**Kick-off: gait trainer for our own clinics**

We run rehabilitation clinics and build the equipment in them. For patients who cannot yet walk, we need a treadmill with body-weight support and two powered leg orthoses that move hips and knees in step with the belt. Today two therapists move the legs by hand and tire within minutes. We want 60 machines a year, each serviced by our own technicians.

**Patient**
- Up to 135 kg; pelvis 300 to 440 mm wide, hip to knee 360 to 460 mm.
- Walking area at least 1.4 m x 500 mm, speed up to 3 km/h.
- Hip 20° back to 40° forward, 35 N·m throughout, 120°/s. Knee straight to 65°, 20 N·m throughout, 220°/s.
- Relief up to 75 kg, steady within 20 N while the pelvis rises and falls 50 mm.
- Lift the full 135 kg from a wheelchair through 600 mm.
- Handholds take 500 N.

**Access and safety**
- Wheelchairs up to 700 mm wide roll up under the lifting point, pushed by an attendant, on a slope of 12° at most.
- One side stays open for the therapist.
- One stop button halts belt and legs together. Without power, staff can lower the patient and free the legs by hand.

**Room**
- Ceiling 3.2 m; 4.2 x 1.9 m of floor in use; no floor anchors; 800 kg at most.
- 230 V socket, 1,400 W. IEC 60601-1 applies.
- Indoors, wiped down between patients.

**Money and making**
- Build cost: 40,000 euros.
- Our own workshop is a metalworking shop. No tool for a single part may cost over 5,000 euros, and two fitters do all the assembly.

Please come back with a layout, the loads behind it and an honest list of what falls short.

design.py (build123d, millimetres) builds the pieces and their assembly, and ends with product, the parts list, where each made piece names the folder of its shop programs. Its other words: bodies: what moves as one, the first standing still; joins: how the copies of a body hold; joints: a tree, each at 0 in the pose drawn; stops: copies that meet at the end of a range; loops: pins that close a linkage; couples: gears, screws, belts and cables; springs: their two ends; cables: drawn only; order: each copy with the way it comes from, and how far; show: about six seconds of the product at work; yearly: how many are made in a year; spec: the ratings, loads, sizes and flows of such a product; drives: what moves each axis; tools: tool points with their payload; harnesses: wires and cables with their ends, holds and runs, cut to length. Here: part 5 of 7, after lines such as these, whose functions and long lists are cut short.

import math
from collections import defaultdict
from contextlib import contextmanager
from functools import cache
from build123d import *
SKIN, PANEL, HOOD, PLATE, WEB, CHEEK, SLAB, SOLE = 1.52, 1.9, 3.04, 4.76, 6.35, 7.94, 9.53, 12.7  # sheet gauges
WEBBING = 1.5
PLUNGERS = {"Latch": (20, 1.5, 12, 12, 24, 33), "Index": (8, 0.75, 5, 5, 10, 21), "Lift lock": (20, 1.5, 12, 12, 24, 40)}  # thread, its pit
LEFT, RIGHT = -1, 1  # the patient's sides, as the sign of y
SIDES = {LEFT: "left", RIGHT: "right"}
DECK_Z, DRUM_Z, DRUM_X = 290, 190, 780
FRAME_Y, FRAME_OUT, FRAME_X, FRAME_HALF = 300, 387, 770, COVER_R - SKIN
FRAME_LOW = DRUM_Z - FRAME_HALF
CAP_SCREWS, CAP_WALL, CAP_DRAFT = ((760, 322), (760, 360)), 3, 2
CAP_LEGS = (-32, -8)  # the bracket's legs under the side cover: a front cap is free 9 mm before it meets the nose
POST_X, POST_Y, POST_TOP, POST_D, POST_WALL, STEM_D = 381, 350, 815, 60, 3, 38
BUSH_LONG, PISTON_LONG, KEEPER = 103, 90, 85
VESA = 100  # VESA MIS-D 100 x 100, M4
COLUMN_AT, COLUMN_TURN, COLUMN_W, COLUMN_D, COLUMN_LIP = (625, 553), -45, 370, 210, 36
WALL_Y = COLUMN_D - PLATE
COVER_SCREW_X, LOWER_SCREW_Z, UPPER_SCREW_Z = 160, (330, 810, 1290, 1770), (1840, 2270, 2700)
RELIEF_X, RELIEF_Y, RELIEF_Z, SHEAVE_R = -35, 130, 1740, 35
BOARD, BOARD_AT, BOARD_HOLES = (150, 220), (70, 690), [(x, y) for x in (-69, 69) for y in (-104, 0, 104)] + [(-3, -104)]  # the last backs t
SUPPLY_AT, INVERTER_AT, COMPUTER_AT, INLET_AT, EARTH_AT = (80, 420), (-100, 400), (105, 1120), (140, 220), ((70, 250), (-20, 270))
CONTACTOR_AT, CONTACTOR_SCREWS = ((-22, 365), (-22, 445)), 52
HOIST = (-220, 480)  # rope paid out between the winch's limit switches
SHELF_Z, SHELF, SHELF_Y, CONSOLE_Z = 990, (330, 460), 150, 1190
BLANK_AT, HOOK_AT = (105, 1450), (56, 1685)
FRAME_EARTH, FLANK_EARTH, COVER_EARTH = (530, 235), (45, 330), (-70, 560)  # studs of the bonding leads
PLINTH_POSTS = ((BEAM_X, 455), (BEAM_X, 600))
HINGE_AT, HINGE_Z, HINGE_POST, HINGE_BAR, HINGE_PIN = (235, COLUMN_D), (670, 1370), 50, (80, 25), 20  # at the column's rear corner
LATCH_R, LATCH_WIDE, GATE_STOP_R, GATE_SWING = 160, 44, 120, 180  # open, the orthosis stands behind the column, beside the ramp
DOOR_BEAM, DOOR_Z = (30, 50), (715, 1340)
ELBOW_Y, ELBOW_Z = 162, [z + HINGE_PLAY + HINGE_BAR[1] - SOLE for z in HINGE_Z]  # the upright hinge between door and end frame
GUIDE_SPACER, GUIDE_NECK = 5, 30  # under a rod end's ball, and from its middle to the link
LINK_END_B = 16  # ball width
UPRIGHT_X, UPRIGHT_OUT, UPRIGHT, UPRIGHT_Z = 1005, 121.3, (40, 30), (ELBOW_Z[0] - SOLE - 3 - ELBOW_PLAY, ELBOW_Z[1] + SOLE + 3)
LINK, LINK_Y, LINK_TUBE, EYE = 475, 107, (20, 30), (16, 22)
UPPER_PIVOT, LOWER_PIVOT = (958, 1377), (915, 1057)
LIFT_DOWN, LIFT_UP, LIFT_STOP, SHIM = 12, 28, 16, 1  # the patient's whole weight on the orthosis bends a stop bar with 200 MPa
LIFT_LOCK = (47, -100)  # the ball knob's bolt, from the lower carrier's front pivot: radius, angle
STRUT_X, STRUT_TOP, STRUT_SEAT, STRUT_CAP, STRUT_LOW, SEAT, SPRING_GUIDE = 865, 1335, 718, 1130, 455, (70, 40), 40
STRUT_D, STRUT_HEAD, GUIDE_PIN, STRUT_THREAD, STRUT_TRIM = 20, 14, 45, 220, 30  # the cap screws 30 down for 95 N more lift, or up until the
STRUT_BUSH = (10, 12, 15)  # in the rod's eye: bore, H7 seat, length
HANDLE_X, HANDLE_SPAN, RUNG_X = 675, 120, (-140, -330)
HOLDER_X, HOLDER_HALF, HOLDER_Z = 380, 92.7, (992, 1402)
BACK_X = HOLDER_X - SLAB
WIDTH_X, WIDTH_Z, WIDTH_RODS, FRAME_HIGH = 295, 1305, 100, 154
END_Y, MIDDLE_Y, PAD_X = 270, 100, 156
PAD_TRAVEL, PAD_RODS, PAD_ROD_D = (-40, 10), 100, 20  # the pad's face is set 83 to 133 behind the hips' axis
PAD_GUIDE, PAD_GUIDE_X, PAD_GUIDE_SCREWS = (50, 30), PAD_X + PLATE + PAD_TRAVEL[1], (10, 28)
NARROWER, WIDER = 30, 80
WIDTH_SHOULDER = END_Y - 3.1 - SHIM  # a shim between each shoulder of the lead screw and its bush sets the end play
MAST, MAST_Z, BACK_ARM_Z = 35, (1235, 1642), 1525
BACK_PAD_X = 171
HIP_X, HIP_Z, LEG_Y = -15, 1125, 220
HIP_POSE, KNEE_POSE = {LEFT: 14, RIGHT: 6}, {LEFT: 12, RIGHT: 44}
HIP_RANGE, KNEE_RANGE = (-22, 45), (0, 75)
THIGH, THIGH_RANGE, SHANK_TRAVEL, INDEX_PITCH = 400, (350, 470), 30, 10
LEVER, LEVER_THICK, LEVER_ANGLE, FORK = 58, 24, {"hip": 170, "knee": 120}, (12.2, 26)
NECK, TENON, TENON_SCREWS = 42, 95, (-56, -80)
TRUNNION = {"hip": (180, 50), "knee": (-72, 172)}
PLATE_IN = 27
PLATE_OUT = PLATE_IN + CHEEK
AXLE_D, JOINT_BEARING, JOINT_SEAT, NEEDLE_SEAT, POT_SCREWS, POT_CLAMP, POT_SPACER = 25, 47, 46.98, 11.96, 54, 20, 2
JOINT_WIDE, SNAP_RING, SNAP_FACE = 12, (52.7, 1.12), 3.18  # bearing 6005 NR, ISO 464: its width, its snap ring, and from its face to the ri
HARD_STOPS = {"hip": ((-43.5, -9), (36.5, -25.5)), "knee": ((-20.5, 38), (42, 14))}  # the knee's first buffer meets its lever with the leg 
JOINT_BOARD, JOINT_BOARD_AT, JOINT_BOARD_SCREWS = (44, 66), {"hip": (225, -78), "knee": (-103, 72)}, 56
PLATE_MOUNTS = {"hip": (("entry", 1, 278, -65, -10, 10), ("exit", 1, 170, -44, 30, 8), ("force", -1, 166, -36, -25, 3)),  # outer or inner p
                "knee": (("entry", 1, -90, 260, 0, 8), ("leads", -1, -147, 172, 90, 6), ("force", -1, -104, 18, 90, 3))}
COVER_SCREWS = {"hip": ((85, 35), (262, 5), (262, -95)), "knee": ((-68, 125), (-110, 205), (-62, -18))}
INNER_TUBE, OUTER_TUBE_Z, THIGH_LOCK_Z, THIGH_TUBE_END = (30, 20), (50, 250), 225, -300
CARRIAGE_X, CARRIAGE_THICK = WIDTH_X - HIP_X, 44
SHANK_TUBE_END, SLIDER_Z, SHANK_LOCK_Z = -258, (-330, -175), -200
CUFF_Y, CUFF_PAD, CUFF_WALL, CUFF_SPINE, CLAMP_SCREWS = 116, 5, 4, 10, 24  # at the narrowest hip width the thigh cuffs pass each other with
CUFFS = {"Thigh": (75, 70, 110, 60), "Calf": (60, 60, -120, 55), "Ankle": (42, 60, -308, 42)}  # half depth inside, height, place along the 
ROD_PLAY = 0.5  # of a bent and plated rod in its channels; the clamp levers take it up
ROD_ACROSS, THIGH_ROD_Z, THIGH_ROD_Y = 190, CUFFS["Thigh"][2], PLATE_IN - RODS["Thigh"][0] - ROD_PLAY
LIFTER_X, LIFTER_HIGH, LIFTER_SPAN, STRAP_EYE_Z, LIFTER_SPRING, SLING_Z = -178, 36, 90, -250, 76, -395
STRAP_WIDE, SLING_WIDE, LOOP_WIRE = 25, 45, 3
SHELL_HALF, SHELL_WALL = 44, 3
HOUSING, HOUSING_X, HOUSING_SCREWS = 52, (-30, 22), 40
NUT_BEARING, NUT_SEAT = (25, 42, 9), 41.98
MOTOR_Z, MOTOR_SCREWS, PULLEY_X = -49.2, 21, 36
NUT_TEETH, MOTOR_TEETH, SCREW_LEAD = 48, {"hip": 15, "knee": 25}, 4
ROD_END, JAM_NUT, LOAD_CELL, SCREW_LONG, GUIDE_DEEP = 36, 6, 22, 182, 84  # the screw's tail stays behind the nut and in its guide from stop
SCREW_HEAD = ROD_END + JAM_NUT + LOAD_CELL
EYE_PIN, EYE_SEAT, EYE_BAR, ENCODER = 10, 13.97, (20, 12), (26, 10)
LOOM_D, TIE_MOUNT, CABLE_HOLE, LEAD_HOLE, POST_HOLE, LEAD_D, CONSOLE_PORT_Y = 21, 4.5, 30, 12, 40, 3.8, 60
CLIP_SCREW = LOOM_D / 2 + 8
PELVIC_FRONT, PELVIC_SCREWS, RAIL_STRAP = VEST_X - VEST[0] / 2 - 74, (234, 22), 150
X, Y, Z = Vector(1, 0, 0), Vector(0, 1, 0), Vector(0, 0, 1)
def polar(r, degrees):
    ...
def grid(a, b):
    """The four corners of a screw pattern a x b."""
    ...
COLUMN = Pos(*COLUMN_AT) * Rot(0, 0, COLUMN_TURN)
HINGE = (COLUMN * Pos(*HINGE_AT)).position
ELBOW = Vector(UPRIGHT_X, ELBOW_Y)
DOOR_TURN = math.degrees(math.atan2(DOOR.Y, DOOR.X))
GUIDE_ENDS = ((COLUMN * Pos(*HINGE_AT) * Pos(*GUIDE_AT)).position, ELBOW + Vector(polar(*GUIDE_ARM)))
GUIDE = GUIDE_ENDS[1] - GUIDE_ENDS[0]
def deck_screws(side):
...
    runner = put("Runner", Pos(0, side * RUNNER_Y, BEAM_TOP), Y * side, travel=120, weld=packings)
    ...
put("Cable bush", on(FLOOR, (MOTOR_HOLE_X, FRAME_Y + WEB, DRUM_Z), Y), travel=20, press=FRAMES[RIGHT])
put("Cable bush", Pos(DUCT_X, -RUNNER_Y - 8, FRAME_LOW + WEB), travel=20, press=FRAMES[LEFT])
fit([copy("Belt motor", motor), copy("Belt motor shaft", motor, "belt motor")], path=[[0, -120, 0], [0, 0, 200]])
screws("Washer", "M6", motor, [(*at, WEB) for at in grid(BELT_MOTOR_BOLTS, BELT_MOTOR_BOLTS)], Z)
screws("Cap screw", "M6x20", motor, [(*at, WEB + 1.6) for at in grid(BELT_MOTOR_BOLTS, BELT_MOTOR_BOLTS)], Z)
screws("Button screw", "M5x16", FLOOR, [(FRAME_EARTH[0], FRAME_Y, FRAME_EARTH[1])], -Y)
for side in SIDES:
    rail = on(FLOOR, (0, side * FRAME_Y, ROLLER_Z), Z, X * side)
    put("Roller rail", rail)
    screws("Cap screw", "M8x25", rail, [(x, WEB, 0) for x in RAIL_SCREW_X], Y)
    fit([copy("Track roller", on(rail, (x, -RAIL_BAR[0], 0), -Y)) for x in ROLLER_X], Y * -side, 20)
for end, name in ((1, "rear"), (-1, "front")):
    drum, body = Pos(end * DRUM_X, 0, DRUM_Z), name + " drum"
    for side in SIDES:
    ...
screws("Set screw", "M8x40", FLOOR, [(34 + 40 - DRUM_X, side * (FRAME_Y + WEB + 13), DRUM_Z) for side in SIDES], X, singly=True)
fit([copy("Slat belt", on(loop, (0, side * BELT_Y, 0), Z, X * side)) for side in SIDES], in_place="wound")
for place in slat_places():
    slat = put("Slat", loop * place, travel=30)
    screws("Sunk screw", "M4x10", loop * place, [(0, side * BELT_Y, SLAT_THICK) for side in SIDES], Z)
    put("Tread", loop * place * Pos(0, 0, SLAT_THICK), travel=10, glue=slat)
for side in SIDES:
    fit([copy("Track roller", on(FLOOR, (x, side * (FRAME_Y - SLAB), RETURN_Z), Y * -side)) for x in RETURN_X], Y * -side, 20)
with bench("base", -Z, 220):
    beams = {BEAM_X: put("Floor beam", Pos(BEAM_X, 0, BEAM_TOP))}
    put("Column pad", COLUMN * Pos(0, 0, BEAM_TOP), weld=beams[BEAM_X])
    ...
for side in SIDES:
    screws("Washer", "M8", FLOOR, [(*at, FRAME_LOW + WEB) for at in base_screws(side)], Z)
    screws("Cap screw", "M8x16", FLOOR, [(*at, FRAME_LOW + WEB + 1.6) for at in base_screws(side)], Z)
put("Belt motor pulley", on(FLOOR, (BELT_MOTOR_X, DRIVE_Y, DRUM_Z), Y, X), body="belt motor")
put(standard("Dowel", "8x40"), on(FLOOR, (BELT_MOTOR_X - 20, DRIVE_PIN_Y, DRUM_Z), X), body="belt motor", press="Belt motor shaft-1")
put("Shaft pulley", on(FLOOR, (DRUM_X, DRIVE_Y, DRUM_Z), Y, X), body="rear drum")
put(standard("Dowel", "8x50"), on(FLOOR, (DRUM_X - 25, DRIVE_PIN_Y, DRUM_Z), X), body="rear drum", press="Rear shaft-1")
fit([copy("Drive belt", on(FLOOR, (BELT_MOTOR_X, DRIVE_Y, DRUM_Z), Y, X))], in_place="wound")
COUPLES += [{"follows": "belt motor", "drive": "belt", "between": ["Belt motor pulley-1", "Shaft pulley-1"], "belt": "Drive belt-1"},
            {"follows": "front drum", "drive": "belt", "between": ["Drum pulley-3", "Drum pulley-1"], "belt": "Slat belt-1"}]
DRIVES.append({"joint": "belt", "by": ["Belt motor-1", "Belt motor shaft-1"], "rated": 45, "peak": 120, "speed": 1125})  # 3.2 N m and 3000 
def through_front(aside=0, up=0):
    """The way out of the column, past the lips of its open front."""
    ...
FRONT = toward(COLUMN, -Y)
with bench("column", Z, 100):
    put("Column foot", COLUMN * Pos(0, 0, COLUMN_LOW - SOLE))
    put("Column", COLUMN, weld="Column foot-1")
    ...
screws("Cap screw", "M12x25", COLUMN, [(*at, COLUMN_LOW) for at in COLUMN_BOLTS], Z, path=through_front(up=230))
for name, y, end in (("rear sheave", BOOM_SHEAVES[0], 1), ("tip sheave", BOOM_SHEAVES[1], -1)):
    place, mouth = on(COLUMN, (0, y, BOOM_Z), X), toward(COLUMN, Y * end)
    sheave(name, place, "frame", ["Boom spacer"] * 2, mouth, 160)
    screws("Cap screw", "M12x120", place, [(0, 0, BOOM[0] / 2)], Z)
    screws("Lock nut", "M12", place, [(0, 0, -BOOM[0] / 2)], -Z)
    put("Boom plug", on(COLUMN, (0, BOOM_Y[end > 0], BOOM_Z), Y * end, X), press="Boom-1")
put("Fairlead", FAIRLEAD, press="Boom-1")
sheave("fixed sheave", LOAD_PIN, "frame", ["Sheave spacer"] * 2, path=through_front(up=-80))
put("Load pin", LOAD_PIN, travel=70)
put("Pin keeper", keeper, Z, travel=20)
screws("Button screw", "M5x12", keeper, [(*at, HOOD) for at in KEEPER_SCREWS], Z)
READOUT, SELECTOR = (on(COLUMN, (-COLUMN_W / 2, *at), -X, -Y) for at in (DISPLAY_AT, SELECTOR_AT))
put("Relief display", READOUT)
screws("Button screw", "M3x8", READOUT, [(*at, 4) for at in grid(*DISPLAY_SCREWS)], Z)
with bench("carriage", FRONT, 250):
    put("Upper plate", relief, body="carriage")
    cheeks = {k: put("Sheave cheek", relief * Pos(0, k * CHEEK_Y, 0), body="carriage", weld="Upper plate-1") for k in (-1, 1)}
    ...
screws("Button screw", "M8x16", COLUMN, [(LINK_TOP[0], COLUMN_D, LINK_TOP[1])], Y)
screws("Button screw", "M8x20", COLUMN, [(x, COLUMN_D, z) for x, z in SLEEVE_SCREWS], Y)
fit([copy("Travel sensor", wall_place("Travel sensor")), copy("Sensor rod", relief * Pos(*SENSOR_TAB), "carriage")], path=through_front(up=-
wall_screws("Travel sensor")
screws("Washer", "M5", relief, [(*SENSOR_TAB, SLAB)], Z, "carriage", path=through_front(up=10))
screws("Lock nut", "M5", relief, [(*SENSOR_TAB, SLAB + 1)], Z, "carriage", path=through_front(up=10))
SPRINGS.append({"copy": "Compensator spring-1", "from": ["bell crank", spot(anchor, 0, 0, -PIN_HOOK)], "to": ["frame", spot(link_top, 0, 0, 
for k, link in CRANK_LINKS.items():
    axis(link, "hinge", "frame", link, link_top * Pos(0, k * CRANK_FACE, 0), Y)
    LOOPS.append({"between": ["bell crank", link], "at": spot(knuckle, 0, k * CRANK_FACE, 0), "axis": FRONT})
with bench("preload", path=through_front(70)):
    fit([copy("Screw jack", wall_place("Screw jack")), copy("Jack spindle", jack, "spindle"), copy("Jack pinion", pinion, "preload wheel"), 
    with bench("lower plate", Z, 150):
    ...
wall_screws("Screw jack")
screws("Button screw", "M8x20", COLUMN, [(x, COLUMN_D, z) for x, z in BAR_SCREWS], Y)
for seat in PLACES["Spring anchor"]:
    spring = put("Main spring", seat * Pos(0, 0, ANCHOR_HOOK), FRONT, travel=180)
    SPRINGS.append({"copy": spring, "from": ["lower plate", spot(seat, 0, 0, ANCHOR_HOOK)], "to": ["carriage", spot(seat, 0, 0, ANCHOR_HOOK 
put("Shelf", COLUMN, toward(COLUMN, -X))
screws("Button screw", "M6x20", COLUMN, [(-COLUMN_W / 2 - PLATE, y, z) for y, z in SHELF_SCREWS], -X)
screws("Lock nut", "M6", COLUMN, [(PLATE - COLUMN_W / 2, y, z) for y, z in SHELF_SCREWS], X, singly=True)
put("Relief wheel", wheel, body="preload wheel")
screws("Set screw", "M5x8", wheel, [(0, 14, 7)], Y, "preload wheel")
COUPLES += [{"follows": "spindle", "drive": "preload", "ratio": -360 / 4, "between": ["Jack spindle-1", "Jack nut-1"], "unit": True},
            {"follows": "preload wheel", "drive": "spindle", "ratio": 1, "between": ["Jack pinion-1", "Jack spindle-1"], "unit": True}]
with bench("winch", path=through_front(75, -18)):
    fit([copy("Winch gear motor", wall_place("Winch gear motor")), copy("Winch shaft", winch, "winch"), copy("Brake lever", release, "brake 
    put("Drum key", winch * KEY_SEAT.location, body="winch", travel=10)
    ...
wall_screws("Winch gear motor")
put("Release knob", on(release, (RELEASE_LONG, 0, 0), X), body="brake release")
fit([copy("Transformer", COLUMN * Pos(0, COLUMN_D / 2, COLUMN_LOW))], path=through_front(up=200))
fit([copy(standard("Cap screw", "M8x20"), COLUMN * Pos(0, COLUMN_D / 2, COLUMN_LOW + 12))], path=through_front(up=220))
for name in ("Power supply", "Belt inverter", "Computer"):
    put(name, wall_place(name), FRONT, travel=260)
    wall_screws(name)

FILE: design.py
for x, z in CONTACTOR_AT:
    place = on(COLUMN, (x, WALL_Y, z), -Y, X)
    put("Contactor", place, travel=260)
    screws("Button screw", "M4x10", place, [(0, k * CONTACTOR_SCREWS / 2, 5) for k in (-1, 1)], Z)
inlet = on(COLUMN, (INLET_AT[0], COLUMN_D, INLET_AT[1]), Y, -X)
put("Mains inlet", inlet)
screws("Button screw", "M3x8", inlet, [(k * 20, 0, 3) for k in (-1, 1)], Z)
DRIVE_BOARD = on(COLUMN, (BOARD_AT[0], WALL_Y - 8, BOARD_AT[1]), -Y, X)
fit([copy("Standoff", DRIVE_BOARD * Pos(*at, -8)) for at in BOARD_HOLES], FRONT)
put("Drive board", DRIVE_BOARD, travel=220)
screws("Button screw", "M3x6", DRIVE_BOARD, [(*at, 1.6) for at in BOARD_HOLES], Z)

# console
CONSOLE = on(COLUMN, (-COLUMN_W / 2, COLUMN_D / 2, CONSOLE_Z), -X, -Y)
put("Console screen", CONSOLE)
screws("Button screw", "M4x12", CONSOLE, [(*at, -PLATE) for at in grid(VESA, VESA)], -Z)
put("Winch switch", SELECTOR)
fit([copy("Switch nut", on(SELECTOR, (0, 0, -PLATE), -Z))], path=through_front(45))
put("Blanking plug", on(COLUMN, (-COLUMN_W / 2, *BLANK_AT), -X), travel=20, press="Column-1")
put("Keyboard", COLUMN * Pos(85 - COLUMN_W / 2 - SHELF[0], SHELF_Y - 25, SHELF_Z), rests="Shelf-1")

# ---------------------------------------------------------------- gate
hinge, door = COLUMN * Pos(*HINGE_AT), Pos(HINGE) * Rot(0, 0, DOOR_TURN)


def hinge_bearing(name, z, inward):
    """The block's screws are drawn tight last, with the pin in its bush."""
    place, face = hinge * Pos(0, 0, z), HINGE_BAR[1] / 2
    with bench(name.lower(), Z, 60):
        holder = put(name, place)
        put("Hinge bush", on(place, inward * face, inward), press=holder)
        for k, at in zip((-1, 1), GATE_STOPS) if inward.Z < 0 else ():
            put("Latch bush", place * Pos(0, k * LATCH_R, -face), -Z, press=holder)
            put("Gate stop pin", on(place, (*at, face), -Z), press=holder)
    size, wall = ("M10x25", PLATE) if inward.Z > 0 else ("M10x35", PLATE + SLAB)
    screws("Cap screw", size, COLUMN, [(COLUMN_W / 2 - wall, y, z) for y in HINGE_SCREW_Y], -X)


def headed_pin(name, post, low):
    top = post * Pos(0, 0, PIN_TOP)
    put(name, top, body="gate", travel=790)
    put("End washer", top, body="gate")
    screws("Button screw", "M8x20", top, [(0, 0, 3)], Z, "gate")
    screws("Button screw", "M6x30", post, [(HINGE_POST / 2, 0, low - SOLE / 2)], X, "gate")


hinge_bearing("Lower hinge block", HINGE_BLOCK_Z[0], Z)
elbow = Pos(ELBOW) * Rot(0, 0, DOOR_TURN + 90)
with bench("gate", Z, 100):
    post = put("Hinge post", door * Pos(0, 0, HINGE_Z[0]), body="gate")
    put("Hinge plate", door * Pos(0, 0, HINGE_Z[0] - SOLE), -Z, "gate", weld=post)
    put("Latch arm", on(hinge, (0, 0, HINGE_Z[1]), Z, -Y), body="gate", weld=post)
    beams = [put("Door beam", door * Pos(0, 0, z), toward(door, X), "gate", weld=post) for z in DOOR_Z]
    post = put("Hinge post", elbow * Pos(0, 0, ELBOW_Z[0]), toward(door, X), "gate", weld=beams)
    for z, way in ((ELBOW_Z[0] - SOLE, -Z), (ELBOW_Z[1], Z)):
        put("Hinge plate", elbow * Pos(0, 0, z), way, "gate", weld=post)
    for side in SIDES:
        put("Door panel", door * Pos(0, side * (DOOR_BEAM[0] + SKIN) / 2, 0), toward(door, Y * side), "gate", weld=beams)
hinge_bearing("Upper hinge block", HINGE_BLOCK_Z[1], -Z)
headed_pin("Hinge pin", door, HINGE_Z[0])
with bench("end frame", -Y, 100):
    far = put("Gate upright", Pos(UPRIGHT_X, UPRIGHT_OUT - UPRIGHT[1] / 2, 0), body="end frame")
    rungs = [put(name, on(FLOOR, (UPRIGHT_X, GATE_INSIDE, z), -Y, X), body="end frame", weld=far) for name, z in (("Gate head", UPRIGHT_Z[1] - 15), ("Gate sill", STRUT_SEAT + 20))]
    near = put("Gate upright", Pos(UPRIGHT_X, UPRIGHT[1] / 2 - UPRIGHT_OUT, 0) * Rot(0, 0, 180), -Y, "end frame", weld=rungs)
    for side, upright in ((LEFT, near), (RIGHT, far)):
        put("Gate panel", Pos(UPRIGHT_X + side * (UPRIGHT[0] + SKIN) / 2, 0, 0), X * side, "end frame", weld=[near, far, rungs[0]])
        for name, (x, z) in (("Upper gusset", UPPER_PIVOT), ("Lower gusset", LOWER_PIVOT)):
            put(name, Pos(x, side * (UPRIGHT_OUT + PLATE / 2), z), -X, "end frame", weld=upright)
        put("Seat gusset", Pos(STRUT_X, side * (SEAT[0] / 2 + 0.3 + PLATE / 2), STRUT_SEAT), -X, "end frame", weld=rungs[1])
    for name, z, inward, seams in (("Elbow lug", UPRIGHT_Z[0], Z, far), ("Guide arm", UPRIGHT_Z[1], -Z, [near, far, rungs[0]])):
        lug = put(name, Pos(ELBOW + Z * z - (Z + inward) * SOLE / 2), -inward, "end frame", weld=seams)
        put("Elbow bush", on(FLOOR, ELBOW + Z * z, inward), body="end frame", press=lug)
headed_pin("Elbow pin", elbow, ELBOW_Z[0])
screws("Set screw", "M6x12", elbow, [(HINGE_PIN / 2 + 12, 0, ELBOW_Z[1] + SOLE / 2)], X, "gate")
guide_ends = {body: on(FLOOR, at + Z * (GATE_TOP + GUIDE_SPACER + LINK_END_B / 2), Z, GUIDE * k) for body, at, k in zip(("frame", "end frame"), GUIDE_ENDS, (1, -1))}
for body, end in guide_ends.items():
    put("Guide spacer", end * Pos(0, 0, -LINK_END_B / 2 - GUIDE_SPACER), body=body)
with bench("guide link", Z, 60):
    put("Guide link", on(guide_ends["frame"], (GUIDE_NECK, 0, 0), X), body="guide link")
    for body, end in guide_ends.items():
        with bench(body + " rod end", toward(end, -X), 30):
            rod_end = on(end, (0, 0, 0), -X, Y)
            fit([copy("Guide eye", rod_end, "guide link"), copy("Guide ball", rod_end, body)], Z)
            put(standard("Thin nut", "M12"), on(end, (GUIDE_NECK - 6, 0, 0), X, Y), body="guide link")
for (body, end), size in zip(guide_ends.items(), ("M12x45", "M12x35")):
    screws("Cap screw", size, end, [(0, 0, LINK_END_B / 2)], Z, body)
latch, LATCH_STROKE, LOCK_STROKE = on(hinge, (0, -LATCH_R, HINGE_Z[1]), -Z), PLUNGERS["Latch"][3], PLUNGERS["Lift lock"][3]
fit([copy("Latch body", latch, "gate"), copy("Latch bolt", latch, "latch")], -Z)
axis("latch", "slide", "gate", "latch", latch, Z, [0, LATCH_STROKE])
HOISTED = math.degrees(HOIST[0] / SHEAVE_R)
LEGS_UP = {"winch": HOISTED, **{f"{name} hip": 35 - HIP_POSE[side] for side, name in SIDES.items()}}
PARKED = {"winch": HOISTED, "lift": LIFT_UP, "lift lock": LOCK_STROKE}
# The gate opens by hand and without power: the legs hang plumb and both handrails stay where they are. Hips set wide are wound in once they have left the patient.
CLEARED = {"latch": LATCH_STROKE, **PARKED, **{f"{name} {joint}": -pose[side] for side, name in SIDES.items() for joint, pose in (("hip", HIP_POSE), ("knee", KNEE_POSE))}}
axis("gate", "hinge", "frame", "gate", hinge * Pos(0, 0, sum(HINGE_Z) / 2), Z, [0, GATE_SWING], after=CLEARED, holds_by=["Latch bolt-1", "Latch bush-1"])
stops("gate", (0, "Latch arm-1", "Gate stop pin-1"), (GATE_SWING, "Latch arm-1", "Gate stop pin-2"))
axis("elbow", "hinge", "gate", "end frame", elbow * Pos(0, 0, sum(ELBOW_Z) / 2), Z)
axis("guide link", "hinge", "frame", "guide link", guide_ends["frame"], Z)
LOOPS.append({"between": ["guide link", "end frame"], "at": spot(guide_ends["end frame"], 0, 0, 0), "axis": list(Z)})


# ---------------------------------------------------------------- parallelogram and balance strut
def pivot_axle(name, x, z, half, shim, body):
    fit([copy("Pivot shim", on(FLOOR, (x, side * shim, z), Y * side), body) for side in SIDES], -X, 30)
    put(name, on(FLOOR, (x, half, z), -Y), body=body, travel=260)
    for side in SIDES:
        end = on(FLOOR, (x, side * half, z), Y * side)
        put("Large washer", end, body=body, travel=10)
        screws("Button screw", "M6x12", end, [(0, 0, 1.6)], Z, body)


def carrier_frame(body, x, z, rung_x):
    pivot = Pos(x, 0, z)
    with bench(body, -X, 80):
        tubes, eyes = [], []
        for side in SIDES:
            tubes.append(put("Handle tube" if side == LEFT and z == UPPER_PIVOT[1] else "Carrier tube", pivot * Pos(0, side * LINK_Y, 0), body=body))
            for end, facing in ((0, 1), (-LINK, -1)):
                eye = put("Carrier eye", on(pivot, (end, side * LINK_Y, 0), Z, X * facing), X * facing, body, weld=tubes[-1])
                eyes.append((eye, on(pivot, (end, side * (LINK_Y + facing * LINK_TUBE[0] / 2), 0), Y * side * facing)))
        rungs = [put("Carrier rung", pivot * Pos(at, 0, 0), body=body, weld=tubes) for at in rung_x]
        if z == UPPER_PIVOT[1]:
            for side in SIDES:
                put("Strut lug", Pos(STRUT_X, side * (10.3 + PLATE / 2), STRUT_TOP), -Z, body, weld=rungs[0])
        else:
            put("Lock lug", pivot * Pos(-LINK, LINK_TUBE[0] / 2 - LINK_Y, 0), -Z, body, weld=eyes[1][0])
        for eye, place in eyes:
            put("Pivot bush", place, body=body, press=eye)
    pivot_axle("Rear axle", x, z, REAR_AXLE, UPRIGHT_OUT - SHIM, "end frame")


carrier_frame("lower carrier", *LOWER_PIVOT, RUNG_X)
seat, head = Pos(STRUT_X, 0, STRUT_SEAT), Pos(STRUT_X, 0, STRUT_TOP)
with bench("strut", Z, 700):  # it is pinned in with the cap run up and the carriers at their top stop; the cap is then screwed down to balance
    put("Strut rod", head, body="strut")
    put("Spring cap", Pos(STRUT_X, 0, STRUT_CAP), body="strut", travel=260)
    put("Strut bush", on(head, (0, -STRUT_BUSH[2] / 2, 0), Y), body="strut", press="Strut rod-1")
    put("Pivot sleeve", on(head, (0, -10.3, 0), Y), body="upper carrier")
    put("Spring guide", Pos(STRUT_X, 0, STRUT_LOW), -Z, "strut", 700)
    put(standard("Dowel", "8x40"), on(FLOOR, (STRUT_X, 20, STRUT_LOW + GUIDE_PIN), -Y), body="strut", press="Strut rod-1")
    put("Balance spring", seat * Pos(0, 0, SEAT[1] / 2), -Z, "strut seat", 700)
    put("Spring seat", seat, -Z, "strut seat", 320)
    put("Strut washer", on(FLOOR, (STRUT_X, 0, STRUT_LOW), -Z), body="strut")
    screws("Button screw", "M8x20", FLOOR, [(STRUT_X, 0, STRUT_LOW - PLATE)], -Z, "strut")
for side in SIDES:
    put(standard("Dowel", "12x20"), on(seat, (0, side * (SEAT[0] / 2 - 14), 0), Y * side), body="strut seat", travel=30, press="Spring seat-1")
carrier_frame("upper carrier", *UPPER_PIVOT, (STRUT_X - UPPER_PIVOT[0], RUNG_X[1]))
handle = Pos(HANDLE_X, -LINK_Y, UPPER_PIVOT[1] + LINK_TUBE[1] / 2)
put("Bridge handle", handle, body="upper carrier")
screws("Button screw", "M6x40", handle, [(k * HANDLE_SPAN / 2, 0, -LINK_TUBE[1]) for k in (-1, 1)], -Z, "upper carrier")
put("Holder", FLOOR, -X, "pelvis", 150)
for x, z in HOLDER_PINS:
    pivot_axle("Front axle", x, z, FRONT_AXLE, HOLDER_HALF, "pelvis")
for x, z in HOLDER_STOPS:
    collars = [on(FLOOR, (x, side * (HOLDER_HALF - WEB), z), Y * -side, X) for side in SIDES]
    fit([copy("Stop collar", collar, "pelvis") for collar in collars], X, 50)
    put("Lift stop", on(FLOOR, (x, FRONT_AXLE, z), -Y), body="pelvis", travel=260)
    for collar in collars:
        screws("Set screw", "M6x8", collar, [(LIFT_STOP / 2 + 8, 0, 6)], X, "pelvis")
screws("Cap screw", "M6x40", head, [(0, -10.3 - PLATE, 0)], -Y, "upper carrier")
screws("Lock nut", "M6", head, [(0, 10.3 + PLATE, 0)], Y, "upper carrier", path=[[0, 150, 0]])
axis("lift", "hinge", "end frame", "lower carrier", Pos(LOWER_PIVOT[0], 0, LOWER_PIVOT[1]), Y, [-LIFT_DOWN, LIFT_UP], after=LEGS_UP)
lock = on(PLACES["Lock lug"][0], (polar(*LIFT_LOCK)[0], -SOLE, polar(*LIFT_LOCK)[1]), -Y)  # while the patient walks, the bolt rests pulled out
fit([copy("Lift lock body", lock, "lower carrier"), copy("Lift lock bolt", lock * Pos(0, 0, LOCK_STROKE), "lift lock")], -Y)
axis("lift lock", "slide", "lower carrier", "lift lock", lock, -Z, [0, LOCK_STROKE], after={**LEGS_UP, "lift": LIFT_UP})
stops("lift", (LIFT_UP, "Carrier tube-1", "Lift stop-1"), (-LIFT_DOWN, "Carrier tube-1", "Lift stop-2"))
axis("holder", "hinge", "lower carrier", "pelvis", Pos(HOLDER_PINS[1][0], 0, HOLDER_PINS[1][1]), Y)
axis("upper carrier", "hinge", "end frame", "upper carrier", Pos(UPPER_PIVOT[0], 0, UPPER_PIVOT[1]), Y)
axis("strut seat", "hinge", "end frame", "strut seat", seat, Y)
axis("strut", "slide", "strut seat", "strut", seat, Z)
LOOPS += [{"between": ["upper carrier", "pelvis"], "at": [HOLDER_PINS[0][0], 0, HOLDER_PINS[0][1]], "axis": list(Y)},
          {"between": ["strut", "upper carrier"], "at": spot(head, 0, 0, 0), "axis": list(Y)}]
SPRINGS.append({"copy": "Balance spring-1", "from": ["strut seat", spot(seat, 0, 0, SEAT[1] / 2)], "to": ["strut", [STRUT_X, 0, STRUT_CAP]]})


# ---------------------------------------------------------------- legs
HIPS = {side: Pos(HIP_X, side * LEG_Y, HIP_Z) for side in SIDES}
THIGHS = {side: HIPS[side] * Rot(0, HIP_POSE[side], 0) for side in SIDES}
KNEES = {side: THIGHS[side] * Pos(0, 0, -THIGH) for side in SIDES}
SHANKS = {side: KNEES[side] * Rot(0, -KNEE_POSE[side], 0) for side in SIDES}
LEG_DRIVES = {}


def actuator(name, joint, frame, reach, link):
    """Motor, toothed belt, turning ball nut, screw, load cell and rod end; reach runs from the trunnion to the rod end."""
    case, nut, rotor, screw = (f"{name} {part}" for part in ("drive", "nut", "motor", "screw"))
    front, wide, back = HOUSING_X[1], NUT_BEARING[2], toward(frame, -X)
    at = lambda x, z=0: on(frame, (x, 0, z), X, Y)
    housing = put("Nut housing", frame, body=case)
    for k in (-1, 1):
        put("Trunnion pin", on(frame, (0, k * (PLATE_OUT - 16), 0), Y * k), body=case, press=housing)
    rings = [bearing("Nut bearing", on(frame, (k * (front - wide), 0, 0), X * k), case, nut) for k in (-1, 1)]
    ball_nut, spindle = fit([copy("Ball nut", at(0), nut), copy("Ball screw", at(reach - SCREW_HEAD), screw)], back, 200)
    JOINS.extend(join for outer, inner in rings for join in ([outer, housing, "press"], [inner, ball_nut, "press"]))
    put("Guide cylinder", on(frame, (-front, 0, 0), -X), body=case, press=housing)
    put("Motor plate", frame * Pos(front, 0, 0), toward(frame, X), case, 150)
    screws("Button screw", "M4x12", at(front + PLATE), [(*xy, 0) for xy in grid(HOUSING_SCREWS, HOUSING_SCREWS)], Z, case)
    motor = fit([copy("Leg motor", at(front, MOTOR_Z), case), copy("Leg motor shaft", at(front, MOTOR_Z), rotor)], back)
    screws("Washer", "M3", at(front + PLATE, MOTOR_Z), [(*xy, 0) for xy in grid(MOTOR_SCREWS, MOTOR_SCREWS)], Z, case)
    screws("Button screw", "M3x10", at(front + PLATE, MOTOR_Z), [(*xy, 0.5) for xy in grid(MOTOR_SCREWS, MOTOR_SCREWS)], Z, case)
    large = put("Nut pulley", on(frame, (PULLEY_X, 0, 0), -X, Y), toward(frame, X), nut, 150)
    put("Slotted nut", at(PULLEY_X + 6), body=nut, travel=150)
    small = put(joint.title() + " pulley", at(PULLEY_X, MOTOR_Z), body=rotor)
    screws("Set screw", "M3x4", at(PULLEY_X, MOTOR_Z), [(6.5, 0, 9)], X, rotor)
    belt = fit([copy(joint.title() + " belt", on(frame, (PULLEY_X, 0, 0), X, -Z), case)], in_place="wound")[0]
    cell = put("Load cell", at(reach - SCREW_HEAD), body=screw)  # on the screw's shoulder and under its jam nut with 15 N m: five times the ball nut's greatest drag
    put(standard("Thin nut", "M8"), at(reach - ROD_END - 4), body=screw)
    with bench(name + " eye", toward(frame, X), 40):
        eye = put("Screw eye", on(frame, (reach, 0, 0), X, Z), body=screw)
        put("Eye bearing", on(frame, (reach, -EYE_BAR[1] / 2, 0), Y), body=screw, press=eye)
    axis(nut, "hinge", case, nut, frame, X)
    axis(rotor, "hinge", case, rotor, at(front, MOTOR_Z), Z)
    axis(screw, "slide", case, screw, frame, X)
    COUPLES.extend([{"follows": nut, "drive": screw, "ratio": -360 / SCREW_LEAD, "between": [ball_nut, spindle], "unit": True},
                    {"follows": rotor, "drive": nut, "between": [small, large], "belt": belt}])
    return motor, cell

def leg_joint(side, joint, fixed, moving, carrier, link, tube, index):
    """Two plates on the carrier hold the joint's bearings, its actuator, its stops and its board."""
    name, out = f"{SIDES[side]} {joint}", Y * side
    trunnion, eye = (fixed * Pos(TRUNNION[joint][0], 0, TRUNNION[joint][1])).position, (moving * Pos(lever_eye(joint)[0], 0, lever_eye(joint)[1])).position
    frame = on(FLOOR, trunnion, (eye - trunnion).cross(-Y if joint == "hip" else Y), eye - trunnion)
    size, spots = PLATE_SCREWS[joint]
    (low, high), pose = (HIP_RANGE, HIP_POSE[side]) if joint == "hip" else (KNEE_RANGE, KNEE_POSE[side])
    axis(name, "hinge", carrier, link, fixed, Y if joint == "hip" else -Y, [low - pose, high - pose])
    axis(name + " drive", "hinge", carrier, name + " drive", frame, Y)

    def plate(k):
        with bench(f"{name} plate {SIDES[k]}", Y * k, 25):
            label = put(f"{joint.title()} plate {SIDES[k]}", fixed * Pos(0, k * PLATE_IN, 0), Y * k, carrier)
            for use, outward, x, z, slope, bundle in PLATE_MOUNTS[joint]:
                if outward * side == k:
                    mount(f"{name} {use}", label, fixed, (x, k * PLATE_IN, z), Y * -k, X.rotate(Axis.Y, -slope), bundle, carrier)
        screws("Sunk screw", f"M{size}x{16 if size == 5 else 20}", fixed, [(x, k * PLATE_OUT, z) for x, z in spots], Y * k, carrier)
        put("Needle bearing", on(FLOOR, trunnion + Y * k * PLATE_IN, Y * k), body=carrier, press=label)
        return label

    inner, buffers = plate(-side), []
    for x, z in HARD_STOPS[joint]:
        pin = put("Stop pin", on(fixed, (x, -side * PLATE_IN, z), out), body=carrier)
        buffers.append(put("Stop sleeve", on(fixed, (x, -side * 15, z), out), body=carrier, press=pin))
    screws("Sunk screw", "M5x16", fixed, [(x, -side * PLATE_OUT, z) for x, z in HARD_STOPS[joint]], -out, carrier)
    board_at = on(fixed, (JOINT_BOARD_AT[joint][0], side * (8 - PLATE_IN), JOINT_BOARD_AT[joint][1]), out, X)
    fit([copy("Standoff", on(fixed, (x, -side * PLATE_IN, z), out), carrier) for x, z in board_screws(joint)], out)
    board = put("Joint board", board_at, body=carrier)
    screws("Button screw", "M3x6", board_at, [(0, k * JOINT_BOARD_SCREWS / 2, 1.6) for k in (-1, 1)], Z, carrier)
    with bench(name + " link", out, 80):
        lever = put(joint.title() + " lever", moving, body=link)
        tube = put(tube, moving, toward(moving, -Z), link, glue=lever)  # the tenon is bedded in structural epoxy, which leaves it no play
        dowel = put(standard("Dowel", "5x32"), on(moving, (INNER_TUBE[0] / 2, 0, index[0] - INDEX_PITCH), -X), body=link, press=tube)
        screws("Button screw", "M5x16", moving, [(0, side * INNER_TUBE[1] / 2, z) for z in TENON_SCREWS], out, link)
        axle = put("Joint axle", on(moving, (0, 0, 0), out, -Z), body=link)
        screws("Set screw", "M5x8", moving, [(AXLE_D / 2 + 8, 0, 0)], X, link)
        races = {}
        for k in SIDES:
            put("Joint spacer", on(moving, (0, k * LEVER_THICK / 2, 0), Y * k, -Z), body=link)
            seat = on(fixed, (0, k * PLATE_IN, 0), Y * -k)
            races[k], race = bearing("Joint bearing", seat, carrier, link, list(Y * k), seat * Pos(0, 0, SNAP_FACE - JOINT_WIDE))
            JOINS.append([race, axle, "press"])
        with bench(name + " actuator", toward(frame, -X), 60):
            motor, cell = actuator(name, joint, frame, (eye - trunnion).length, link)
        put("Rod end pin", on(FLOOR, eye - out * LEVER_THICK / 2, out), body=link, press=lever)
    if joint == "knee":  # the range ends with the shank in line with the thigh; the steel pin in the buffer lies under 4 degrees further
        stops(name, (low - pose, lever, buffers[0]))
    outer = plate(side)
    JOINS.extend([[races[-side], inner, "press"], [races[side], outer, "press"]])
    screws("Sunk screw", "M5x16", fixed, [(x, side * PLATE_OUT, z) for x, z in HARD_STOPS[joint]], out, carrier)
    sensor = on(fixed, out * (PLATE_OUT + POT_SPACER), out, Z)
    fit([copy("Sensor spacer", sensor * Pos(k * POT_SCREWS / 2, 0, -POT_SPACER), carrier) for k in (-1, 1)], out)
    pot = fit([copy("Potentiometer", sensor, carrier), copy("Potentiometer shaft", sensor * Pos(0, 0, -19), link)], out)[0]
    screws("Set screw", "M3x5", moving, [(0, side * POT_CLAMP, -7.99)], -Z, link, path=[toward(moving, Z * -70), toward(moving, out * 60)])
    screws("Button screw", "M3x10", sensor, [(k * POT_SCREWS / 2, 0, 3) for k in (-1, 1)], Z, carrier)
    LOOPS.append({"between": [name + " screw", link], "at": list(eye), "axis": list(Y)})
    rated, peak, speed = (50, 280, 150) if joint == "hip" else (30, 160, 260)  # 291 and 175 to one at 92 % in mid range; toward the ends a fifth less torque and as much more speed
    DRIVES.append({"joint": name, "by": motor, "rated": rated, "peak": peak, "speed": speed})
    LEG_DRIVES[side, joint] = dict(name=name, fixed=fixed, frame=frame, reach=(eye - trunnion).length, carrier=carrier, board=board, motor=motor[0], cell=cell, pot=pot, inner=inner, outer=outer)
    return tube, dowel


def stop_screw(frame, z, slider):
    screws("Washer", "M5", frame, [(-SLIDER_FACE, 0, z)], -X, slider)
    return screws("Button screw", "M5x6", frame, [(-SLIDER_FACE - 1, 0, z)], -X, slider)[0]


def length_lock(name, frame, z, slider, tube, limits, dowel, ends):
    """An index bolt at the back of the outer tube; two gib screws set the play."""
    screws("Set screw", "M5x5", frame, [(INNER_TUBE[0] / 2 + 5.05, 0, z + up) for up in GIB_SCREWS], X, slider)
    place = on(frame, (SLIDER_FACE, 0, z), X)
    bolt = fit([copy("Index body", place, slider), copy("Index bolt", place, name + " lock")], toward(frame, X), 20)[1]
    axis(name + " length", "slide", name, slider, frame, -Z, limits, after={name + " lock": 5}, holds_by=[bolt, tube])
    axis(name + " lock", "slide", slider, name + " lock", place, Z, [0, 5])
    stops(name + " length", *[(limit, end, dowel) for limit, end in zip(limits, ends)])


def leg(side, nut):
    name = SIDES[side]
    hip, thigh, lower, shank, slider = (f"{name} {part}" for part in ("side", "thigh", "lower thigh", "shank", "ankle"))
    place = on(HIPS[side], (CARRIAGE_X, 0, 0), Z, X * side)
    carriage = put("Hip carriage", place, body=hip, press=nut)
    for k in (-1, 1):
        put("Slide bush", on(place, (0, CARRIAGE_Y[0] + 10, WIDTH_Z - HIP_Z + k * WIDTH_RODS / 2), Y), body=hip, press=carriage)
    axis(name + " width", "slide", "pelvis", hip, place * Pos(0, sum(CARRIAGE_Y) / 2, WIDTH_Z - HIP_Z), Y, [-NARROWER, WIDER], holds_by=[nut, "Width screw-1"])
    tube, dowel = leg_joint(side, "hip", HIPS[side], THIGHS[side], hip, thigh, "Thigh tube", THIGH_INDEX)
    longest, shortest = stop_screws(THIGH_LOCK_Z, THIGH_INDEX)
    with bench(lower, toward(THIGHS[side], -Z), 180):
        put("Thigh slider", KNEES[side], body=lower)
        ends = [stop_screw(KNEES[side], shortest, lower)]
        shin, shin_dowel = leg_joint(side, "knee", KNEES[side], SHANKS[side], lower, shank, "Shank tube", SHANK_INDEX)
    ends.append(stop_screw(KNEES[side], longest, lower))
    length_lock(thigh, KNEES[side], THIGH_LOCK_Z, lower, tube, [end - THIGH for end in THIGH_RANGE], dowel, ends)
    put("Shank slider", SHANKS[side], toward(SHANKS[side], -Z), slider, 100)
    ends = [stop_screw(SHANKS[side], z, slider) for z in stop_screws(SHANK_LOCK_Z, SHANK_INDEX)[::-1]]
    length_lock(shank, SHANKS[side], SHANK_LOCK_Z, slider, shin, [-SHANK_TRAVEL, SHANK_TRAVEL], shin_dowel, ends)
    return carriage


# ---------------------------------------------------------------- hip frame
width = Pos(WIDTH_X, 0, WIDTH_Z)
with bench("orthosis", -X, 60):
    put("Back plate", Pos(BACK_X, 0, WIDTH_Z), body="pelvis")
    for side in SIDES:
        put("Middle plate", width * Pos(0, side * (MIDDLE_Y - SLAB / 2), 0), -X, "pelvis")
        screws("Sunk screw", "M5x20", FLOOR, [(HOLDER_X, side * (MIDDLE_Y - SLAB / 2), WIDTH_Z + z) for z in EDGE_SCREW_Z], X, "pelvis")
    for k in (-1, 1):
        put("Width rod", on(width, (0, END_Y, k * WIDTH_RODS / 2), -Y), body="pelvis", travel=600)
    nuts = {side: copy("Width nut", on(width, (0, side * (LEG_Y + CARRIAGE_Y[0] + 10), 0), Y * side), name + " side") for side, name in SIDES.items()}
    fit([copy("Width screw", on(width, (0, 0, 0), -Y), "width wheel"), *nuts.values()], -Y, 600)
    for k, (side, name) in enumerate(SIDES.items(), 1):
        put("Pivot shim", on(width, (0, side * WIDTH_SHOULDER, 0), Y * side), body="width wheel", travel=90)
        with bench(name + " leg", Y * side, 260):
            carriage = leg(side, nuts[side])
        with bench(name + " end", Y * side, 100):
            end = put("End plate", width * Pos(0, side * (END_Y + SLAB / 2), 0), body="pelvis")
            put("Screw bush", on(width, (0, side * END_Y, 0), Y * -side), body="pelvis", press=end)
        screws("Button screw", "M5x20", FLOOR, [(HOLDER_X, side * (END_Y + SLAB / 2), WIDTH_Z + z) for z in EDGE_SCREW_Z], X, "pelvis")
        screws("Cap screw", "M8x25", width, [(0, side * (END_Y + SLAB), z * WIDTH_RODS / 2) for z in (-1, 1)], Y * side, "pelvis")
        stops(name + " width", (-NARROWER, carriage, f"Middle plate-{k}"), (WIDER, carriage, end))
    wheel = on(width, (0, -END_Y - 50, 0), -Y, X)
    put("Handwheel", wheel, body="width wheel")
    screws("Set screw", "M5x8", wheel, [(0, 14, 7)], Y, "width wheel")
axis("width wheel", "hinge", "pelvis", "width wheel", width, -Y)
COUPLES += [{"follows": "width wheel", "drive": "left width", "ratio": -360 / 4, "between": ["Width screw-1", nuts[LEFT]], "unit": True},
            {"follows": "right width", "drive": "width wheel", "ratio": -4 / 360, "between": [nuts[RIGHT], "Width screw-1"], "unit": True}]
screws("Button screw", "M8x16", FLOOR, [(HOLDER_X + WEB, y, z) for y, z in HOLDER_SCREWS], X, "pelvis")
pelvis, guide = on(FLOOR, (PAD_X + PLATE, 0, WIDTH_Z), -X, Y), Pos(PAD_GUIDE_X, 0, WIDTH_Z)
with bench("pad guide", -X, 110):
    put("Pad guide", guide, body="pelvis")
    for side in SIDES:
        rod = on(FLOOR, (PAD_X + PLATE, side * PAD_RODS / 2, WIDTH_Z), X, Z)
        put("Pad rod", rod, -X, "pelvis pad", 100)
        washer = put("End washer", rod * Pos(0, 0, PAD_ROD_LONG), body="pelvis pad")
        screws("Button screw", "M8x16", rod, [(0, 0, PAD_ROD_LONG + 3)], Z, "pelvis pad")
    lock = guide * Pos(PAD_LOCK)
    bolt = fit([copy("Index body", lock, "pelvis"), copy("Index bolt", lock, "depth lock")], Z, 20)[1]
for side in SIDES:
    screws("Button screw", "M6x20", guide, [(x, side * MIDDLE_Y, 0) for x in PAD_GUIDE_SCREWS], Y * side, "pelvis")
axis("depth lock", "slide", "pelvis", "depth lock", lock, Z, [0, 5])
axis("pelvis depth", "slide", "pelvis", "pelvis pad", guide * Pos(PAD_LOCK[0], 0, 0), X, list(PAD_TRAVEL), after={"depth lock": 5, **LEGS_UP, **PARKED}, holds_by=[bolt, "Pad rod-1"])
stops("pelvis depth", (PAD_TRAVEL[0], washer, "Pad guide-1"), (PAD_TRAVEL[1], "Pelvis plate-1", "Pad guide-1"))
with bench("pelvis plate", -X, 60):
    put("Pelvis plate", pelvis, body="pelvis pad")
    straps = fit([copy("Pelvic strap", on(FLOOR, (0, 0, WIDTH_Z), Z * side, X), "pelvis pad") for side in SIDES], in_place="tied")
    fit([copy("Large washer", on(pelvis, (*at, -2), -Z), "pelvis pad") for at in grid(*PELVIC_SCREWS)], X, 10)
    screws("Button screw", "M6x8", pelvis, [(*at, -3.6) for at in grid(*PELVIC_SCREWS)], -Z, "pelvis pad")
    JOINS.append([straps[1], buckle("Strap buckle", on(FLOOR, (PELVIC_FRONT, 0, WIDTH_Z), -X, Z), straps[0], -X, "pelvis pad", 30), "tie"])
screws("Sunk screw", "M6x16", pelvis, [(side * PAD_RODS / 2, 0, PLATE) for side in SIDES], Z, "pelvis pad")
put("Pelvis pad", pelvis * Pos(0, 0, PLATE), body="pelvis pad", glue="Pelvis plate-1")
mast = Pos(HOLDER_X + WEB + MAST / 2, 0, 0)
put("Mast", mast, body="pelvis", travel=200)
screws("Cap screw", "M6x20", mast, [(3 - MAST / 2, 0, z) for z in MAST_SCREW_Z], X, "pelvis", path=[[150, 0, 0], [0, 0, 200]])
arm, back = on(mast, (-MAST / 2 - 3.5, 0, BACK_ARM_Z), -X, -Y), on(FLOOR, (BACK_PAD_X, 0, BACK_ARM_Z), -X, Y)
with bench("back arm", Z, 160):
    put("Mast slider", mast * Pos(0, 0, BACK_ARM_Z), body="pelvis")
    put("Back arm", arm, body="pelvis", weld="Mast slider-1")
    put("Screw boss", on(mast, (MAST / 2 + 3.5, 0, BACK_ARM_Z), X), body="pelvis", weld="Mast slider-1")
    put("Screw boss", on(arm, (14, 0, 112), X), body="pelvis", weld="Back arm-1")
put("Clamp lever", on(mast, (MAST / 2, 0, BACK_ARM_Z), X, -Y), body="pelvis")
put("Mast plug", mast * Pos(0, 0, MAST_Z[1]), body="pelvis", press="Mast-1")
with bench("back rest", -X, 120):
    put("Back pad plate", back, body="pelvis")
    put("Back stem", on(back, (0, 0, 0), -Z), body="pelvis", weld="Back pad plate-1")
    put("Back pad", back * Pos(0, 0, PLATE), body="pelvis", glue="Back pad plate-1")
put("Clamp lever", on(arm, (10, 0, 112), X, -Y - Z), body="pelvis")


# ---------------------------------------------------------------- what holds and guards the cables
def clip(name, frame, screw, up, aside, body):
    place = on(frame, screw, up, aside) * Pos(-CLIP_SCREW, 0, 0)
    HOLDS[name] = {"by": put("Cable clip", place, body=body, travel=30), "at": spot(place, 0, 0, LOOM_D / 2 + 1.5), "along": toward(place, Y)}
    screws("Button screw", "M4x8", place, [(CLIP_SCREW, 0, 2)], Z, body)


for name, y, z, bundle in (("mains low", 180, 350, 6), ("mains high", 180, 860, 6), ("video low", 55, 420, 9), ("video high", 55, 800, 9)):
    mount(name, "Column-1", COLUMN, (COLUMN_W / 2 - PLATE, y, z), -X, Z, bundle, path=[toward(COLUMN, move) for move in (X * -3 + Y * (40 - y), X * -50, Y * -100)])
mount("console", "Column-1", COLUMN, (PLATE - COLUMN_W / 2, 70, 1000), X, Z, 9, path=through_front(50))
for name, y, z in (("readout", 85, 1420), ("pin low", 100, 1720), ("pin high", 45, 2150)):
    mount(name, "Column-1", COLUMN, (PLATE - COLUMN_W / 2, y, z), X, Z, 4, path=[toward(COLUMN, move) for move in (X * 3 + Y * (40 - y), X * 50, Y * -100)])
screws("Button screw", "M5x16", COLUMN, [(-COLUMN_W / 2, *FLANK_EARTH)], -X)
screws("Lock nut", "M5", COLUMN, [(PLATE + 2 - COLUMN_W / 2, *FLANK_EARTH)], X)
screws("Lock nut", "M5", FLOOR, [(FRAME_EARTH[0], FRAME_Y + WEB + 2, FRAME_EARTH[1])], Y, path=[[0, 100, 0], [-130, 0, 0], [0, 520, 0]])
mount("mains", "Column-1", COLUMN, (25, WALL_Y, 280), -Y, X, 10, path=through_front())
for name, z, aside in (("travel low", 920, 8), ("travel middle", 1120, 8), ("travel high", 1320, 16)):
    mount(name, "Column-1", COLUMN, (48, WALL_Y, z), -Y, Z, 4, path=[toward(COLUMN, move) for move in (Y * -3 + X * aside, Y * -260)])
mount("loom", "Column-1", COLUMN, (COLUMN_W / 2 - PLATE, 125, 640), -X, Z, 12, path=through_front(-50))
for x, z in EARTH_AT:
    screws("Button screw", "M5x16", COLUMN, [(x, COLUMN_D, z)], Y)
screws("Lock nut", "M5", COLUMN, [(x, WALL_Y - 2, z) for x, z in EARTH_AT], -Y, singly=True)
for k, x in enumerate((220, -140, -500), 1):
    mount(f"channel {k}", FRAMES[LEFT], FLOOR, (x, -FRAME_Y - WEB, DRUM_Z), -Y, X, 9)
for side, name in SIDES.items():
    mount(name + " slack", FRAMES[side], FLOOR, (POST_X + 50, side * 362, FRAME_LOW + WEB), Z, X, 4)
gland = on(COLUMN, (COLUMN_W / 2, *LOOM_PORT), X)
HOLDS["gland"] = {"by": put("Loom gland", gland), "at": spot(gland, 0, 0, 7), "along": toward(gland, Z)}
clip("door", door, (DOOR_CLIP, -6, DOOR_Z[0] - DOOR_BEAM[1] / 2), -Z, -Y, "gate")
clip("sill", FLOOR, (UPRIGHT_X - UPRIGHT[0] / 2, SILL_CLIP_Y + CLIP_SCREW, STRUT_SEAT + 20), -X, Y, "end frame")
for name, x in zip(("rear rung", "front rung"), RUNG_X):
    clip(name, FLOOR, (LOWER_PIVOT[0] + x, RUNG_CLIP_Y + CLIP_SCREW, LOWER_PIVOT[1] - 15), -Z, Y, "lower carrier")
# ---------------------------------------------------------------- drive covers, cuffs and foot lifters
for (side, joint), drive in LEG_DRIVES.items():
    for k, part in ((-side, "liner"), (side, "cover")):
        way_out = [[0, 50 * k, 0], [0, 0, -80], [-600, 0, 0]] if (joint, part) == ("hip", "liner") else [[0, 50 * k, 0]]
        fit([copy(f"{SIDES[side].title()} {joint} {part}", drive["fixed"], drive["carrier"])], path=way_out)
        screws("Button screw", "M4x16", drive["fixed"], [(x, k * SHELL_HALF, z) for x, z in COVER_SCREWS[joint]], Y * k, drive["carrier"])
    for wall in seam_places() if joint == "knee" else ():
        put("Seam screw", drive["fixed"] * wall.location * Pos(5 * side, 0), body=drive["carrier"], travel=15)


def cuff(name, side, frame, face, body):
    """The rod is set fore and aft on the leg, the cuff across on the rod."""
    z, back, bar = CUFFS[name][2], cuff_back(name), rod_bar(name)
    centre = frame * Pos(0, -side * CUFF_Y, z)
    with bench(f"{SIDES[side]} {name.lower()} cuff", toward(frame, X), 135):
        shell = put(name + " cuff", centre, body=body)
        put("Cuff nut", centre * Pos(back + bar / 2 + ROD_PLAY, 0, 0), body=body)
        put(name + " pad", centre, toward(frame, -X), body, glue=shell)
        put("Thigh rod" if name == "Thigh" else "Shank rod", on(frame, (back, side * (face + bar / 2), z), Z * -side, X), Y * side, body, 100)
        put("Clamp lever", on(centre, (back + bar / 2, 0, 0), X, Z if name == "Thigh" else -Z), body=body)
    JOINS.append([fit([copy(name + " strap", centre, body)], in_place="tied")[0], shell, "tie"])


def shank_cuff(name, side, frame, face, body, nut_face):
    clamp = on(frame, (0, side * face, CUFFS[name][2]), Y * side, X)
    put("Cuff clamp", clamp, body=body)
    screws("Cap screw", "M5x50", clamp, [(0, k * CLAMP_SCREWS / 2, 18) for k in (-1, 1)], Z, body)
    screws("Lock nut", "M5", frame, [(0, -side * nut_face, at) for at in clamp_screws(name)], Y * -side, body)
    cuff(name, side, frame, face, body)
    put("Clamp lever", on(clamp, (8, 0, rod_bar(name)), Z, X), body=body)


for side, name in SIDES.items():
    shank, body = SHANKS[side], name + " shank"
    put("Hip pad", on(HIPS[side], (0, -side * SHELL_HALF, 0), Y * -side), body=name + " side", glue=f"{name.title()} hip liner-1")
    cuff("Thigh", side, KNEES[side], THIGH_ROD_Y, name + " lower thigh")
    put("Rod lever", on(KNEES[side], (0, side * (THIGH_ROD_Y + rod_bar("Thigh")), THIGH_ROD_Z), Y * side, -Z), body=name + " lower thigh")
    bracket = put("Lifter bracket", on(shank, (0, 0, CUFFS["Calf"][2]), Z * -side, X), toward(shank, -X), body)
    shank_cuff("Calf", side, shank, INNER_TUBE[1] / 2 + PLATE, body, INNER_TUBE[1] / 2)
    for z in clamp_screws("Ankle")[::-1]:
        put("Crush sleeve", on(shank, (0, -SLIDE_VOID[1] / 2, z), Y), toward(shank, -Z), name + " ankle", 45)
    shank_cuff("Ankle", side, shank, SHANK_SLIDER[1] / 2, name + " ankle", SHANK_SLIDER[1] / 2)
    lifter, tails = shank * Pos(LIFTER_X - WEBBING - LOOP_WIRE / 2, -side * CUFF_Y, 0), []
    for k in (-1, 1):
        bar = lifter * Pos(0, k * LIFTER_SPAN / 2, STRAP_EYE_Z)
        spring = put("Lifter spring", bar, -X, body)
        strap = fit([copy("Lifter strap", bar, body)], in_place="tied")[0]
        buckle("Lifter buckle", on(bar, (LOOP_WIRE / 2 + WEBBING, 0, 26), -X, Y), strap, toward(bar, -X), body, 30)
        tails += fit([copy("Foot strap", on(bar, (0, 0, -LIFTER_SPRING), Z, X * k), body)], in_place="tied")
        JOINS += [[strap, bracket, "tie"], [strap, spring, "tie"], [tails[-1], spring, "tie"]]
    sling = fit([copy("Foot sling", lifter, body)], in_place="tied")[0]
    tails += fit([copy("Heel strap", lifter, body)], in_place="tied")
    JOINS += [[sling, tail, "sew"] for tail in tails]


# ---------------------------------------------------------------- treadmill covers, plinth, column covers
def end_cap(side, end):
    place = on(FLOOR, (end * DRUM_X, 0, DRUM_Z), Y * side, X * end)
    with bench(f"{SIDES[side]} {'front' if end < 0 else 'rear'} cap", path=[[CAP_LEGS[0] - 3, 0, 0], [0, 150 * side, 0]] if end < 0 else [[110, 0, 0]]):
        cap = put("End cap", place)
        put("Cap bracket", place, Y * -side, travel=130, glue=cap)
    screws("Button screw", "M5x16", FLOOR, [(end * x, side * y, DECK_Z) for x, y in CAP_SCREWS], Z)


for side, name in SIDES.items():
    put(name.title() + " cover", FLOOR, -Y if side == LEFT else Z, travel=220)
    if side == RIGHT:  # the slat belts are tensioned with the front caps off, the drive belt with plinth and hatch off; the handrails stay on
        put("Drive hatch", FLOOR, Z, travel=220)
    screws("Button screw", "M5x16", FLOOR, [(*at, DECK_Z) for at in deck_screws(side)], Z)
    end_cap(side, 1)
put("Plinth", COLUMN, Z, travel=220)
for name, heights in (("Lower column cover", LOWER_SCREW_Z), ("Upper column cover", UPPER_SCREW_Z)):
    with bench(name.lower(), path=[toward(COLUMN, Y * -100), toward(COLUMN, X * -700)]):
        cover = put(name, COLUMN)
        if heights == LOWER_SCREW_Z:
            stud = on(COLUMN, (COVER_EARTH[0], 0, COVER_EARTH[1]), Y)
            put(standard("Clinch stud", "M5x12"), stud, FRONT, press=cover)
            screws("Lock nut", "M5", stud, [(0, 0, PANEL + 2)], Z)
    screws("Button screw", "M4x8", COLUMN, [(k * COVER_SCREW_X, 0, z) for k in (-1, 1) for z in heights], -Y)
put("Strap hook", on(COLUMN, (HOOK_AT[0], 0, HOOK_AT[1]), -Y, X), travel=20, glue="Lower column cover-1")
screws("Button screw", "M6x12", FLOOR, [(*at, DECK_Z) for at in PLINTH_POSTS], Z)


# ---------------------------------------------------------------- handrails
def guided(place, top, body):
    """The bush goes over the inner tube before its piston; a screw later keeps it in the outer tube."""
    put("Post bush", top, -Z, travel=400)
    put("Post piston", place, -Z, body, 70)
    screws("Set screw", "M5x10", place, [(POST_D / 2 - POST_WALL - 1.5, 0, PISTON_LONG / 2)], X, body)


RAILS, SWITCHES = {}, {}
